Utility crews need somewhere to park a 600 A cable connector after it comes off its working bushing in a pad-mounted cabinet or vault. We want a deadbreak standoff bushing: an insulated dead end that hangs in the cabinet's parking stand.

1. Volume is 3,000 a year.
2. It carries the IEEE 386 600 A deadbreak interface: cone 39.9 mm at the tip, 52.1 mm at the foot and 81 mm long, on a 76 mm shoulder. The stud thread is 5/8-11 UNC, at least 29 mm deep. The contact face stands 0.5 to 2 mm beyond the insulation.
3. The connector's plug is tightened to as much as 81 N m with the bushing in the stand.
4. A parked cable may be live: 15.2 kV to ground, 125 kV impulse, 40 kV AC for one minute, and partial discharge below 5 pC at 19 kV.
5. The stand has a vertical slot 30 mm wide and at least 60 mm deep, open at the top. Its lips are up to 3 mm thick. A wall lies 18 mm behind them, give or take 3 mm.
6. A worker places, secures and releases it with one insulated clamp stick, whose hook needs an opening of at least 15 mm. A connector in place must not block the stick. Nothing worked by the stick may come off.
7. The stick can push, pull and twist. A normal twist is 0.5 N m, but crews reach 2 N m. That must cause no yielding.
8. Connector and cable hang 200 N on it, about 90 mm in front of the shoulder.
9. Mass is at most 1 kg, since it is lifted at the end of a stick. Width is at most 90 mm, to clear the neighbouring stands.
10. It needs a terminal for a 14 AWG copper drain wire, 1.63 mm across. The terminal carries no fault current.
11. Vaults are damp and may flood with the connector fitted.

**Design reasoning**

**A live end and an earthed end in one short body**

The interface fixes the cone. My choice is what lies behind it. The parked cable may be live, so the metal that takes the stud must end inside the insulation, and a second piece of metal must fasten the body to the stand. Three loads cross that joint: 81 N m of plug torque, 200 N of cable, and 125 kV between the two metals.

The body is solid silica-filled epoxy around two inserts. An injection-moulded thermoplastic body would be about 49 mm thick between the inserts. A section like that shrinks and leaves voids, and voids discharge. Epoxy gelled under pressure is fed as it shrinks, and 3,000 a year is about 12 per working day, which suits that process. The mould opens along the axis, so no seam crosses the sealing cone. The collar is 16 mm thick with 0.5° of draft.

The live insert is 48 mm long and the base insert 25 mm. Between their rounded ends lie 25.5 mm of epoxy, so the mean impulse stress is 125 / 25.5 = 4.9 kV/mm. A semiconducting coat on the collar and underside keeps the outside at earth potential; the cone is masked. The coat isn't in the model yet.

**Getting 81 N m out to the stand**

The live insert is aluminium 6061-T6. A straight knurl 14.5 mm long on its 24 mm waist puts 81,000 / (π × 24 × 14.5 × 12) = 6.2 MPa of shear into the epoxy. The brass base insert has a knurled band 40 mm across and 8 mm long, which gives 4.0 MPa.

One M8 bolt holds the body to the steelwork. Could its friction carry the torque as well? The seat is 36 mm across, with a mean friction radius of about 12.6 mm. At a coefficient of 0.2 the bolt would need 81 / (0.2 × 0.0126) = 32 kN, or 880 MPa on its 36.6 mm² stress area. That fails. Two 8 mm pins 24 mm apart take the torque instead: 3.4 kN each, or 67 MPa in shear. They pass through the bracket into a spacer whose straight sides bear on the slot.

The base insert stands 0.5 mm proud of the epoxy, so the bolt clamps metal on metal.

**Holding on to lips of unknown position**

A disc goes behind the lips, a spacer in the slot and a bracket in front. The spacer is 4.76 mm plate, which leaves 1.76 mm over a 3 mm lip. It is 28 mm wide, 1 mm less than the slot on each side. Its round nose rests on the slot's bottom and carries the weight. Ground bevels on the bracket's tail and the disc's leading edge guide the lips in.

Something must then take up the play and the 6 mm spread in wall distance. I aim for about 300 N. A 20 N/mm spring that gives 300 N at the far wall gives 420 N at the near one. With friction of 0.3 at wall and lips, the worker would push against 250 N or more through a long stick. A screw needs only the 0.5 N m twist: 0.5 / (0.21 × 0.008) = 300 N. It also locks itself, with a lead angle of 3.2°.

So an M8 eyebolt runs through a fixed nut on the bracket and presses a dome nut against the wall. With 3 mm lips it needs up to about 15 mm of travel, tilt in the slot included, and it has 71.6 mm. Turned back, the dome nut meets the bracket, so the eyebolt is captive.

**A shelf for the screw**

The eyebolt stands above the collar on a raised shelf. The step starts 38.5 mm from the body's axis, just outside the collar. It lifts the nut's seat 3.7 mm above the plate, so the retracted foot does not project behind the base bolt's head. The shelf leans 9°, which carries the eye about 16 mm further from the connector.

At 2 N m the thrust is about 1.2 kN. A plain step in 1.9 mm sheet, 61 mm wide, would see 1,200 × 15.4 = 18.5 N m at its foot, with the lever taken square to the leaning screw. On a modulus of 61 × 1.9² / 6 = 36.7 mm³ that is 504 MPa, against 230 MPa yield for annealed 304. It would fold.

Darts pressed into the step would stiffen it, but I estimate that their tips yield from about 1.1 kN, and anti-seize paste on the thread can raise the thrust to about 2 / (0.12 × 0.008) = 2.1 kN. So the bracket is 4 mm duplex steel with a plain step. Its wider bends lengthen the lever to 23.7 mm, and on a modulus of 61 × 4² / 6 = 163 mm³ the step's foot sees 2,100 × 23.7 / 163 = 305 MPa. Annealed 304 would yield; duplex is good for 450 MPa. The thicker sheet adds some 100 g at the end of the stick, which the limit on mass allows.

Further in, the disc bears on the lips up to 26.6 mm from the axis, and the thrust makes about 74 N m there. The bracket alone would reach about 453 MPa, just past its yield. Welded to the 304 spacer, the pair has a modulus near 428 mm³ and would see about 172 MPa, against the spacer's 230 MPa, if the welds made them act as one.

**The eye and the drain wire**

The eye is bent from 7.94 mm rod on a 12 mm centreline radius, which leaves an opening of 16.1 mm. It stays unwelded, with a gap of about 2 mm that a hook cannot slip through.

The drain wire goes under an inverted channel beside the fixed nut. The tunnel is 5.66 mm wide and the screw 5 mm, so a 1.63 mm wire cannot escape past the screw's tip.

**How the pieces are made**

- Inserts: turned from bar, knurled, tapped and blasted. Their epoxy bond is also the water seal.
- Bracket: laser-cut blank of duplex steel, with the step struck in one press stroke, then trimmed and pierced. No inside bend is tighter than 8 mm, two sheet thicknesses.
- Spacer and disc: laser cut. The spacer's pin holes are drilled with the bracket's after welding, so they line up.
- Lug: laser cut, folded, then drilled.
- Bought: base bolt, lock washer, pins, M8 and M5 nuts, dome nut and lug screw, all stainless.

**Order of assembly**

1. Weld the spacer under the bracket and drill both for the pins. Weld on the disc, fixed nut, lug and lug nut, then passivate.
2. Fit the lug screw. Run in the eyebolt and lock the dome nut on its end with thread locker.
3. Cast and coat the body round its inserts, then press in the pins.
4. Set the body on the bracket and tighten the base bolt from behind on its lock washer.

**Check against the brief**

- Volume: met; every process suits 3,000 a year.
- Interface: met. The cone is to size, the thread is 30 mm deep and the face stands 1 mm proud.
- 81 N m: not yet shown. The pins' bending, their pressure on the brass and the epoxy's strength at the knurls must be worked out, then the torque tested. The pins allow about 0.5° of play, and the spacer can turn about 2.6° in the slot before its sides bear.
- Voltage and partial discharge: to be tested on each unit. The bare cone has too little air distance for the 125 kV impulse, so it may be live only under a connector or insulating cap.
- Stand: met. With 3 mm lips the bolt's head ends 8.3 to 10.1 mm behind them, clear of a wall at 15 mm.
- Stick: the opening is met at 16.1 mm and the eyebolt is captive. Access beside a fitted connector is to be tested.
- 2 N m without yielding: missed. With paste on the thread the step sees 305 MPa of the duplex's 450, and the spacer would see 172 MPa of its 230 if its welds held, but their ends are not secured. To share the load, the spacer must take up about 12.5 kN through the last 11.4 mm of its two 1.5 mm fillets: some 520 MPa, so they would yield. The lips pull on the disc with about 2.1 × 85 / 50 = 3.6 kN, right beside the ends of its weld to the spacer, and I expect local yielding there. Before release that weld and the one between spacer and bracket must be worked out, and their ends shown to stand 2 N m with paste on the thread. The spacer needs more weld area that still clears the lips, which the model doesn't have yet. The fixed nut's four 4 mm tacks carry the whole thrust and must be worked out too.
- 200 N of cable: the epoxy sees about 1.7 MPa at the cone's foot. The lips take a couple of 22 N m, which adds to the clamp's load on the bracket's tail and puts about 22 / 0.05 = 440 N more on the disc's weld. That weld must be sized for both loads together, which are then to be tested.
- Mass: met at about 0.92 kg: epoxy 0.28, brass 0.20, aluminium 0.05, steelwork 0.39.
- Width: met at 76.3 mm; the steelwork stays inside the collar's width.
- Drain wire: met.
- Flooding: to be tested; it depends on the epoxy's bond to the inserts and the connector's seal.

design.py (build123d, millimetres) builds the pieces and their assembly, and ends with product, the parts list, where each made piece names the folder of its shop programs. Its other words: bodies: what moves as one, the first standing still; joins: how the copies of a body hold; joints: a tree, each at 0 in the pose drawn; stops: copies that meet at the end of a range; order: each copy with the way it comes from, and how far; show: about six seconds of the product at work; stands: false if it is held, hung or bolted down; mounted: what a wall, door or bench holds; comes_out: pulls right out; in_place: wound, tied or threaded where it sits; carries: the load of its use; yearly: how many are made in a year; spec: the ratings, loads, sizes and flows of such a product; tools: tool points with their payload.

FILE: design.py
"""600 A deadbreak insulated standoff bushing, 15/25 kV class."""
from math import cos, radians, sin, tan

from build123d import *


# Body: IEEE 386 600 A deadbreak interface (cone D)
CONE_TIP_D, CONE_FOOT_D, CONE_L = 39.9, 52.1, 81
COLLAR_D, COLLAR_H = 76, 16
COLLAR_DRAFT = 0.5
TIP_R, ROOT_R, COLLAR_R, HEEL_R = 2.5, 2.5, 3, 0.5

# Live insert: socket 5/8-11 UNC 2B for the T-body's stud
STUD_D, STUD_PITCH, STUD_DRILL = 15.875, 25.4 / 11, 13.5
FACE_D, FACE_PROUD, EDGE_BREAK = 31.75, 1, 0.3
STUD_DEPTH, STUD_DRILL_DEPTH = 30, 40  # full thread and drilled hole
LIVE_L, FLANGE_L, WAIST_END, WAIST_D, BULB_D = 48, 8, 29, 24, 28
BULB_RAMP, BLEND_R = 30, 3
KNURL_AT, KNURL_L = 13.5, 14.5  # a blunt straight knurl on the waist bears the plug's 81 N m
DRILL_POINT, TAP_LEAD = 140, 2.5  # degrees; pitches that a tap runs past the full thread

# Base insert: it stands proud, so the bracket bears on metal, never on the epoxy
BASE_D, BASE_L, BASE_DOME_R, BASE_PROUD = 36, 25, 10, 0.5
BAND_D, BAND_AT, BAND_L, BAND_RAMP = 40, 6, 8, 1  # a diamond-knurled band keys it against torque and pull
BASE_DEPTH, BASE_DRILL, BASE_DRILL_DEPTH = 15.5, 6.8, 21

# Bracket: its shelf leans, so that eye and stick stand clear of the T-body
SHEET, BEND_R = 4, 8  # duplex steel wants wide bends
BRACKET_W, TAIL_L, CORNER_R = 61, 28, 5
STEP_AT, STEP_ANGLE, STEP_FLAT = 38.5, 40, 1
SHELF_L, LEAN = 18.5, 9
EYEBOLT_AT = 9.5
EYEBOLT_HOLE, BOLT_HOLE, PIN_HOLE, PIN_PITCH = 9, 9, 8.1, 24
FORM_W, FORM_L, FORM_H = 80, 150, 20  # the blocks of its press tool

# Parking stand of pad-mounted gear: the oblong spacer keys into a slot 30 wide, the disc behind lips 3 thick
DISC_D, DISC_T = 61, 1.9
SPACER_T = 4.76  # nearest stock plate that leaves the lips room
SPACER_W, SPACER_NOSE, SPACER_END = 28, 20, 38  # the bracket's backbone: it ends where the step begins
PLUG_D, PLUG_PITCH, PLUG_AT = 7, 18, 20  # holes for the disc's plug welds
LEAD_LAND, TAIL_LEAD, DISC_LEAD = 0.5, 40, 10  # bevels lead the lips in between tail and disc

# Ground lug: a 14 AWG drain wire finds no room beside the screw
LUG_X, LUG_BACK, LUG_L, LUG_W, LUG_H, LUG_T = -20, 1, 18, 8.7, 9, 1.52
LUG_HOLE = 5.5

# Eyebolt, M8, its eye for the hook of a clamp stick
THREAD_D, PITCH, THREAD_L = 8, 1.25, 92
ROD_D = 7.938  # nearest stock rod
SHANK_L, TIP_CHAMFER = 93.5, 0.5
NECK_R, NECK_ANGLE, EYE_R, EYE_ANGLE = 8, 50, 12, 258
EYE_TAIL = 8.4  # leaves the bender a gap of 2 at the neck
NECK_L = ((NECK_R + EYE_R) * cos(radians(NECK_ANGLE)) - NECK_R) / sin(radians(NECK_ANGLE))  # centres the eye

# Bought parts
NUT_M8, NUT_M5 = (8, 13, 6.8), (5, 8, 4.7)  # thread, across flats, height
DOME_HEX_H, DOME_D, DOME_H, DOME_DEPTH = 6.4, 12.3, 16, 9.6
SCREW_D, SCREW_PITCH, SCREW_L, SCREW_HEAD_D, SCREW_HEAD_H = 5, 0.8, 14, 9.5, 3.7
BOLT_D, BOLT_PITCH, BOLT_L, BOLT_HEAD_D, BOLT_HEAD_H, BOLT_KEY = 8, 1.25, 25, 14, 4.4, 5
WASHER_D, WASHER_T, WASHER_B = 14.8, 2, 3
PIN_D, PIN_L, PIN_OUT, PIN_SEAT, PIN_SEAT_L = 8, 18, 8, 7.99, 11  # pressed into reamed seats

# Places
SPACER_Z = BOLT_HEAD_H + WASHER_T + DISC_T
BRACKET_Z = SPACER_Z + SPACER_T
BASE_Z = BRACKET_Z + SHEET
BODY_Z = BASE_Z + BASE_PROUD
FACE_Z = COLLAR_H + CONE_L + FACE_PROUD
PINS = GridLocations(0, PIN_PITCH, 1, 2).locations  # pass the plug's torque from the base insert to the spacer
PLUGS = [Pos(side * PLUG_PITCH / 2, -PLUG_AT) for side in (-1, 1)]
STEP = Pos(0, -STEP_AT, SHEET + BEND_R) * Rot(X=-STEP_ANGLE) * Pos(Z=-BEND_R)
SHELF = STEP * Pos(0, -STEP_FLAT, -SHEET - BEND_R) * Rot(X=STEP_ANGLE + LEAN) * Pos(Z=SHEET + BEND_R)
NUT_SEAT = Pos(Z=BRACKET_Z) * SHELF * Pos(Y=-EYEBOLT_AT)
LUG_SEAT = Pos(Z=BRACKET_Z) * SHELF * Pos(LUG_X, LUG_BACK + LUG_W / 2 - SHELF_L)
SHELF_UP = SHELF.z_axis.direction
ON_FLOOR = (Align.CENTER, Align.CENTER, Align.MIN)


def point_length(drill):
    return drill / 2 / tan(radians(DRILL_POINT / 2))


def tapped_hole(d, pitch, depth, drill, drill_depth):
    """A blind thread along +z, with its chamfer, the tap's lead and the drill's point."""
    reach = depth + TAP_LEAD * pitch
    with BuildPart() as hole:
        with BuildSketch(Plane.XZ):
            Polygon((0, 0), (d / 2 + EDGE_BREAK, 0), (d / 2, EDGE_BREAK), (d / 2, reach), (drill / 2, reach),
                    (drill / 2, drill_depth), (0, drill_depth + point_length(drill)), align=None)
        revolve(axis=Axis.Z)
    return hole.part


def live_section():
    """Flange, waist and domed bulb, blended to keep the electric field low."""
    face, waist, bulb = FACE_D / 2, WAIST_D / 2, BULB_D / 2
    bulb_start = WAIST_END + (bulb - waist) / tan(radians(BULB_RAMP))
    with BuildSketch() as section:
        with BuildLine():
            FilletPolyline((face, -EDGE_BREAK), (face, -FLANGE_L), (waist, waist - face - FLANGE_L),
                           (waist, -WAIST_END), (bulb, -bulb_start), (bulb, bulb - LIVE_L), radius=BLEND_R)
            RadiusArc((bulb, bulb - LIVE_L), (0, -LIVE_L), bulb)
            Polyline((0, -LIVE_L), (0, 0), (face - EDGE_BREAK, 0), (face, -EDGE_BREAK))
        make_face()
    return section.sketch


def live_blank():
    with BuildPart() as blank:
        with BuildSketch(Plane.XZ):
            add(live_section())
        revolve(axis=Axis.Z)
    return blank.part


def make_live_insert():
    with BuildPart() as insert:
        add(live_blank())
        add(Rot(X=180) * tapped_hole(STUD_D, STUD_PITCH, STUD_DEPTH, STUD_DRILL, STUD_DRILL_DEPTH), mode=Mode.SUBTRACT)
    return insert.part


def base_blank():
    """Neck, knurled band and dome."""
    neck, band = BASE_D / 2, BAND_D / 2
    with BuildPart() as blank:
        with BuildSketch(Plane.XZ):
            with BuildLine():
                side = Polyline((neck - BASE_DOME_R, BASE_L), (0, BASE_L), (0, 0), (neck, 0),
                                (neck, BAND_AT - BAND_RAMP), (band, BAND_AT), (band, BAND_AT + BAND_L),
                                (neck, BASE_L - BASE_DOME_R))
                RadiusArc(side @ 0, side @ 1, BASE_DOME_R)
            make_face()
        revolve(axis=Axis.Z)
    return blank.part


def make_base_insert():
    with BuildPart() as insert:
        add(base_blank())
        add(tapped_hole(BOLT_D, BOLT_PITCH, BASE_DEPTH, BASE_DRILL, BASE_DRILL_DEPTH), mode=Mode.SUBTRACT)
        with Locations(*PINS):
            Hole(PIN_SEAT / 2, PIN_SEAT_L)
    return insert.part


def make_body():
    tip, rim = COLLAR_H + CONE_L, COLLAR_D / 2
    heel = rim + COLLAR_H * tan(radians(COLLAR_DRAFT))
    with BuildPart() as body:
        with BuildSketch(Plane.XZ) as section:
            Polygon((0, 0), (heel, 0), (rim, COLLAR_H),
                    (CONE_FOOT_D / 2, COLLAR_H), (CONE_TIP_D / 2, tip), (0, tip), align=None)
            for corner, radius in (((rim, COLLAR_H), COLLAR_R), ((CONE_FOOT_D / 2, COLLAR_H), ROOT_R),
                                   ((CONE_TIP_D / 2, tip), TIP_R), ((heel, 0), HEEL_R)):
                fillet(section.vertices().sort_by_distance(corner)[0], radius)
        revolve(axis=Axis.Z)
        add([Pos(Z=FACE_Z) * live_blank(), Pos(Z=-BASE_PROUD) * base_blank()], mode=Mode.SUBTRACT)
    return body.part


def bracket_form():
    """A block whose top is the bracket's upper face, with a margin: plate, step and shelf."""
    with BuildSketch() as plan:
        Rectangle(FORM_W, FORM_L)
    inner = lambda edge: abs(edge.center().X) < FORM_W / 2 - 1 and abs(edge.center().Y) < FORM_L / 2 - 1
    with BuildPart() as form:
        extrude(Pos(Z=SHEET) * plan.sketch, FORM_H)
        split(bisect_by=Plane(STEP), keep=Keep.BOTTOM)
        split(bisect_by=Plane(SHELF), keep=Keep.BOTTOM)
        extrude(Pos(Z=SHEET) * plan.sketch, -FORM_H)
        fillet(form.faces().filter_by(Plane(SHELF)).edges().filter_by(inner), BEND_R + SHEET)
        fillet(form.faces().filter_by(Plane.XY).edges().filter_by(inner), BEND_R)
    return form.part


def formed_sheet():
    """The bracket before it is trimmed and pierced."""
    return Solid.thicken(Shell(bracket_form().faces().filter_by(lambda face: face.normal_at().Z > 0.1)), -SHEET)


def make_bracket():
    front = (SHELF * Pos(Y=-SHELF_L, Z=-SHEET / 2)).position.Y
    with BuildPart() as bracket:
        add(formed_sheet())
        with BuildSketch(), Locations((0, TAIL_L)):
            RectangleRounded(BRACKET_W, TAIL_L - front, CORNER_R, align=(Align.CENTER, Align.MAX))
        extrude(amount=FORM_H, both=True, mode=Mode.INTERSECT)
        split(bisect_by=Plane(Pos(0, TAIL_L, SHEET - LEAD_LAND) * Rot(X=TAIL_LEAD)))
        Hole(BOLT_HOLE / 2)
        with Locations(*PINS):
            Hole(PIN_HOLE / 2)
        with Locations(SHELF * Pos(Y=-EYEBOLT_AT)):
            Hole(EYEBOLT_HOLE / 2)
    return bracket.part


def make_parking_disc():
    with BuildPart() as disc:
        Cylinder(DISC_D / 2, DISC_T, align=ON_FLOOR)
        split(bisect_by=Plane(Pos(0, DISC_D / 2, LEAD_LAND) * Rot(X=-DISC_LEAD)), keep=Keep.BOTTOM)
        Hole(BOLT_HOLE / 2)
        with Locations(*PLUGS):
            Hole(PLUG_D / 2)
    return disc.part


def make_spacer():
    with BuildPart() as spacer:
        with BuildSketch(), Locations((0, SPACER_NOSE - SPACER_W / 2)):
            Circle(SPACER_W / 2)
            Rectangle(SPACER_W, SPACER_END + SPACER_NOSE - SPACER_W / 2, align=(Align.CENTER, Align.MAX))
        extrude(amount=SPACER_T)
        Hole(BOLT_HOLE / 2)
        with Locations(*PINS):
            Hole(PIN_HOLE / 2)
    return spacer.part


def make_ground_lug():
    with BuildPart() as lug:
        with BuildSketch(Plane.YZ):
            RectangleRounded(LUG_W, 2 * LUG_H, 2 * LUG_T)
            offset(amount=-LUG_T, mode=Mode.SUBTRACT)
            split(bisect_by=Plane.ZX)
        extrude(amount=LUG_L / 2, both=True)
        Hole(LUG_HOLE / 2)
    return lug.part


def make_eyebolt():
    with BuildLine() as path:
        shank = Line((0, THREAD_L), (0, SHANK_L))
        crank = JernArc(shank @ 1, shank % 1, NECK_R, -NECK_ANGLE)
        neck = Line(crank @ 1, crank @ 1 + (crank % 1) * NECK_L)
        eye = JernArc(neck @ 1, neck % 1, EYE_R, EYE_ANGLE)
        tail = Line(eye @ 1, eye @ 1 + (eye % 1) * EYE_TAIL)
    with BuildPart() as eyebolt:
        Cylinder(THREAD_D / 2, THREAD_L, align=ON_FLOOR)
        chamfer(eyebolt.edges().sort_by(Axis.Z)[0], TIP_CHAMFER)
        with BuildSketch(Plane.XY.offset(THREAD_L)):
            Circle(ROD_D / 2)
        sweep(path=Plane.XZ * path.wire())
        chamfer(eyebolt.faces().sort_by_distance(Plane.XZ.from_local_coords(tail @ 1))[0].edges(), TIP_CHAMFER)
    return eyebolt.part


def hexagon_blank(flats, height):
    with BuildPart() as blank:
        Cylinder(0.58 * flats, height, align=ON_FLOOR)
        chamfer(blank.edges().filter_by(GeomType.CIRCLE), 0.085 * flats)
        with BuildSketch():
            RegularPolygon(flats / 2, 6, major_radius=False)
        extrude(amount=height, mode=Mode.INTERSECT)
    return blank.part


def make_nut(d, flats, height):
    with BuildPart() as nut:
        add(hexagon_blank(flats, height))
        Hole(d / 2)
    return nut.part


def make_dome_nut():
    with BuildPart() as nut:
        Cylinder(DOME_D / 2, DOME_H - DOME_D / 2, align=ON_FLOOR)
        with Locations((0, 0, DOME_H - DOME_D / 2)):
            Sphere(DOME_D / 2, arc_size1=0, align=ON_FLOOR)
        add(hexagon_blank(NUT_M8[1], DOME_HEX_H))
        Cylinder(THREAD_D / 2, DOME_DEPTH, align=ON_FLOOR, mode=Mode.SUBTRACT)
    return nut.part


def make_lug_screw():
    with BuildPart() as screw:
        with BuildSketch(Plane.XZ):
            with BuildLine():
                side = Polyline((0, SCREW_HEAD_H), (0, -SCREW_L), (SCREW_D / 2, -SCREW_L), (SCREW_D / 2, 0),
                                (SCREW_HEAD_D / 2, 0), (SCREW_HEAD_D / 2, SCREW_HEAD_H / 2))
                TangentArc(side @ 0, side @ 1, tangent=(1, 0))
            make_face()
        revolve(axis=Axis.Z)
        rims = screw.edges().filter_by(GeomType.CIRCLE).filter_by(Plane.XY).sort_by(Axis.Z)
        fillet(rims[-1], 1)
        chamfer(screw.edges().sort_by(Axis.Z)[0], 0.6)
        with BuildPart(mode=Mode.SUBTRACT):  # cross recess
            with BuildSketch():
                Rectangle(SCREW_D, 1)
                Rectangle(1, SCREW_D)
            extrude(amount=SCREW_HEAD_H)
            with Locations((0, 0, 1)):
                Cone(1, 0.55 * SCREW_D, SCREW_HEAD_H - 1, align=ON_FLOOR, mode=Mode.INTERSECT)
    return screw.part


def make_base_bolt():
    with BuildPart() as bolt:
        with BuildSketch(Plane.XZ):
            with BuildLine():
                side = Polyline((0.6 * BOLT_KEY, BOLT_HEAD_H), (0, BOLT_HEAD_H), (0, -BOLT_L), (BOLT_D / 2, -BOLT_L),
                                (BOLT_D / 2, 0), (BOLT_HEAD_D / 2, 0), (BOLT_HEAD_D / 2, 0.7))
                RadiusArc(side @ 0, side @ 1, BOLT_D)
            make_face()
        revolve(axis=Axis.Z)
        chamfer(bolt.edges().sort_by(Axis.Z)[0], 0.6)
        with BuildSketch(Plane.XY.offset(BOLT_HEAD_H)):
            RegularPolygon(BOLT_KEY / 2, 6, major_radius=False)
        extrude(amount=-0.6 * BOLT_HEAD_H, mode=Mode.SUBTRACT)
    return bolt.part


def make_lock_washer():
    with BuildPart() as washer:
        Cylinder(WASHER_D / 2, WASHER_T, align=ON_FLOOR)
        Hole(WASHER_D / 2 - WASHER_B)
        with Locations(Location((WASHER_D / 2, 0, WASHER_T / 2), (30, 0, 0))):  # the slanting split
            Box(WASHER_D / 2, 0.5, 4 * WASHER_T, mode=Mode.SUBTRACT)
    return washer.part


def make_pin():
    with BuildPart() as pin:
        Cylinder(PIN_D / 2, PIN_L, align=ON_FLOOR)
        chamfer(pin.edges().filter_by(GeomType.CIRCLE), PIN_D / 10)
    return pin.part


if __name__ == "__main__":
    assembly = Compound(children=[
        Pos(Z=BODY_Z) * make_body(),  # Body-1
        Pos(Z=BODY_Z + FACE_Z) * make_live_insert(),  # Live insert-1
        Pos(Z=BASE_Z) * make_base_insert(),  # Base insert-1
        *[Pos(Z=BASE_Z - PIN_OUT) * place * make_pin() for place in PINS],  # Locating pin
        Pos(Z=BRACKET_Z) * make_bracket(),  # Bracket-1
        Pos(Z=SPACER_Z) * make_spacer(),  # Spacer-1
        Pos(Z=SPACER_Z - DISC_T) * make_parking_disc(),  # Parking disc-1
        Pos(Z=BOLT_HEAD_H) * make_lock_washer(),  # Lock washer-1
        Pos(Z=BOLT_HEAD_H) * Rot(X=180) * make_base_bolt(),  # Base bolt-1
        NUT_SEAT * make_nut(*NUT_M8),  # Fixed nut-1
        NUT_SEAT * Pos(Z=-SHEET - DOME_DEPTH) * make_eyebolt(),  # Eyebolt-1
        NUT_SEAT * Pos(Z=-SHEET) * Rot(X=180) * make_dome_nut(),  # Dome nut-1
        LUG_SEAT * make_ground_lug(),  # Ground lug-1
        LUG_SEAT * Pos(Z=LUG_H) * make_nut(*NUT_M5),  # Lug nut-1
        LUG_SEAT * Pos(Z=SCREW_L) * make_lug_screw(),  # Lug screw-1
    ])

FREE_THREAD = THREAD_L - DOME_DEPTH - SHEET - NUT_M8[2]
CLAMP_END = round(360 * FREE_THREAD / PITCH)
CAST_IN = ["Live insert-1", "Base insert-1"]
PRESSED_IN = ["Locating pin-1", "Locating pin-2"]
STAINLESS = {"material": "stainless steel 304", "finish": "stainless steel"}
FROM_BELOW = {"from": [0, 0, -1], "travel": 40}

product = {
    "name": "600 A deadbreak insulated standoff bushing",
    "yearly": 3000,
    "pieces": {
        "Body": {"folder": "body", "material": "cast epoxy", "finish": "black plastic"},
        "Live insert": {"folder": "live_insert", "material": "aluminium 6061-T6", "finish": "aluminium", "threads": [
            {"male": False, "d": STUD_D, "pitch": STUD_PITCH, "from": [0, 0, 0], "to": [0, 0, -STUD_DEPTH]}]},
        "Base insert": {"folder": "base_insert", "material": "brass C360", "finish": "brass"},
        "Bracket": {"folder": "bracket", **STAINLESS, "material": "stainless steel 2205"},  # duplex
        "Spacer": {"folder": "spacer", **STAINLESS},
        "Parking disc": {"folder": "parking_disc", **STAINLESS},
        "Ground lug": {"folder": "ground_lug", **STAINLESS},
        "Eyebolt": {"folder": "eyebolt", **STAINLESS, "threads": [
            {"male": True, "d": THREAD_D, "pitch": PITCH, "from": [0, 0, 0], "to": [0, 0, THREAD_L]}]},
        "Locating pin": {"bought": "ISO2338 8x18", **STAINLESS},
        "Lock washer": {"bought": "spring lock washer M8, DIN 127 B, 8.1 x 14.8 x 2", "grams": 1.7, **STAINLESS},
        "Base bolt": {"bought": "ISO7380 M8x25", **STAINLESS},
        "Fixed nut": {"bought": "ISO4032 M8", **STAINLESS},
        "Dome nut": {"bought": "DIN1587 M8", **STAINLESS},
        "Lug nut": {"bought": "ISO4032 M5", **STAINLESS},
        "Lug screw": {"bought": "ISO7045 M5x14", **STAINLESS},
    },
    "bodies": {"frame": ["Bracket-1"], "eyebolt": ["Eyebolt-1", "Dome nut-1"], "lug screw": ["Lug screw-1"]},
    "joins": [
        *[["Body-1", insert, "overmould"] for insert in CAST_IN],
        *[[pin, "Base insert-1", "press"] for pin in PRESSED_IN],
        ["Spacer-1", "Bracket-1", "weld"],  # TIG fillets of 1.5 on both sides, from the bolt out to the spacer's end
        ["Parking disc-1", "Spacer-1", "weld"],  # two plug welds, and a fillet where the rim crosses the spacer
        # TIG tacks 4 long: four at the fixed nut, two a leg, two at the lug nut; beads not drawn
        ["Fixed nut-1", "Bracket-1", "weld"],
        ["Ground lug-1", "Bracket-1", "weld"],
        ["Lug nut-1", "Ground lug-1", "weld"],
        ["Dome nut-1", "Eyebolt-1", "glue"],  # screwed home with thread locker
    ],
    "joints": [
        {"name": "clamp", "type": "screw", "on": "frame", "moves": "eyebolt", "at": NUT_SEAT.position,
         "axis": -SHELF_UP, "pitch": PITCH, "range": [0, CLAMP_END]},  # anti-seize paste on the thread
        {"name": "wire clamp", "type": "screw", "on": "frame", "moves": "lug screw", "at": LUG_SEAT.position,
         "axis": SHELF_UP, "pitch": SCREW_PITCH, "range": [0, 360 * SCREW_L / SCREW_PITCH], "comes_out": True},
    ],
    "stops": [  # inward, the wall or the end of its thread stops the eyebolt; threads are drawn plain
        {"joint": "clamp", "at": 0, "between": ["Dome nut-1", "Bracket-1"]},
        {"joint": "wire clamp", "at": 0, "between": ["Lug screw-1", "Bracket-1"]},
    ],
    "order": [
        {"put": ["Bracket-1"]},
        {"put": ["Spacer-1"], **FROM_BELOW},  # welded in a jig, then drilled for the pins together with the bracket
        {"put": ["Parking disc-1"], **FROM_BELOW},
        {"put": ["Fixed nut-1"], "from": SHELF_UP, "travel": 20},
        {"put": ["Ground lug-1"], "from": SHELF_UP, "travel": 20},
        {"put": ["Lug nut-1"], "from": SHELF_UP, "travel": 20},
        {"put": ["Lug screw-1"], "from": SHELF_UP, "travel": 30},
        {"put": ["Eyebolt-1"], "from": SHELF_UP, "travel": 40},
        {"put": ["Dome nut-1"], "from": -SHELF_UP, "travel": 20},
        {"group": "casting", "steps": [
            {"put": CAST_IN},
            {"put": ["Body-1"], "in_place": "poured"},
            {"put": PRESSED_IN, **FROM_BELOW}]},
        {"put": ["@casting"], "from": [0, 0, 1], "travel": 130},
        {"put": ["Lock washer-1"], **FROM_BELOW},
        {"put": ["Base bolt-1"], **FROM_BELOW},
    ],
    "show": [
        {"move": {"wire clamp": 360 * 7}, "seconds": 1},
        {"move": {"wire clamp": 360 * 2}, "seconds": 1},
        {"move": {"clamp": 360 * 8}, "seconds": 2.5},
        {"move": {"clamp": 0, "wire clamp": 0}, "seconds": 2},
    ],
    "carries": [{"on": ["Body-1"], "newtons": 200, "way": [0, 1, 0]}],  # a parked T-body with its cable
    "stands": False,
    "mounted": ["Parking disc-1"],  # the stand also bears on spacer and bracket, and the wall on the foot
    "spec": {
        "mates": [["Body-1", "cone D"], ["Live insert-1", "5/8-11"], ["Parking disc-1", "parking stand"],
                  ["Spacer-1", "parking stand"]],
        "swap": {"pull": [0, -1, 0], "grip": "Eyebolt-1", "release": "clamp", "live": False, "tools": True},
        "volts": 15200, "amps": 600, "ka": 25,  # the interface's class, volts to ground; a dead end passes no current
        "bil_kv": 125, "ip": 68,  # with a T-body or insulating cap on the cone
        "hz": 60, "watts_lost": 0.1, "cooling": "AN", "grams": 925, "size": [76, 123, 135],
        "loads": [{"on": "Dome nut-1", "newtons": 2100, "way": SHELF_UP}],  # eyebolt tightened to 2 N m, with paste
    },
}
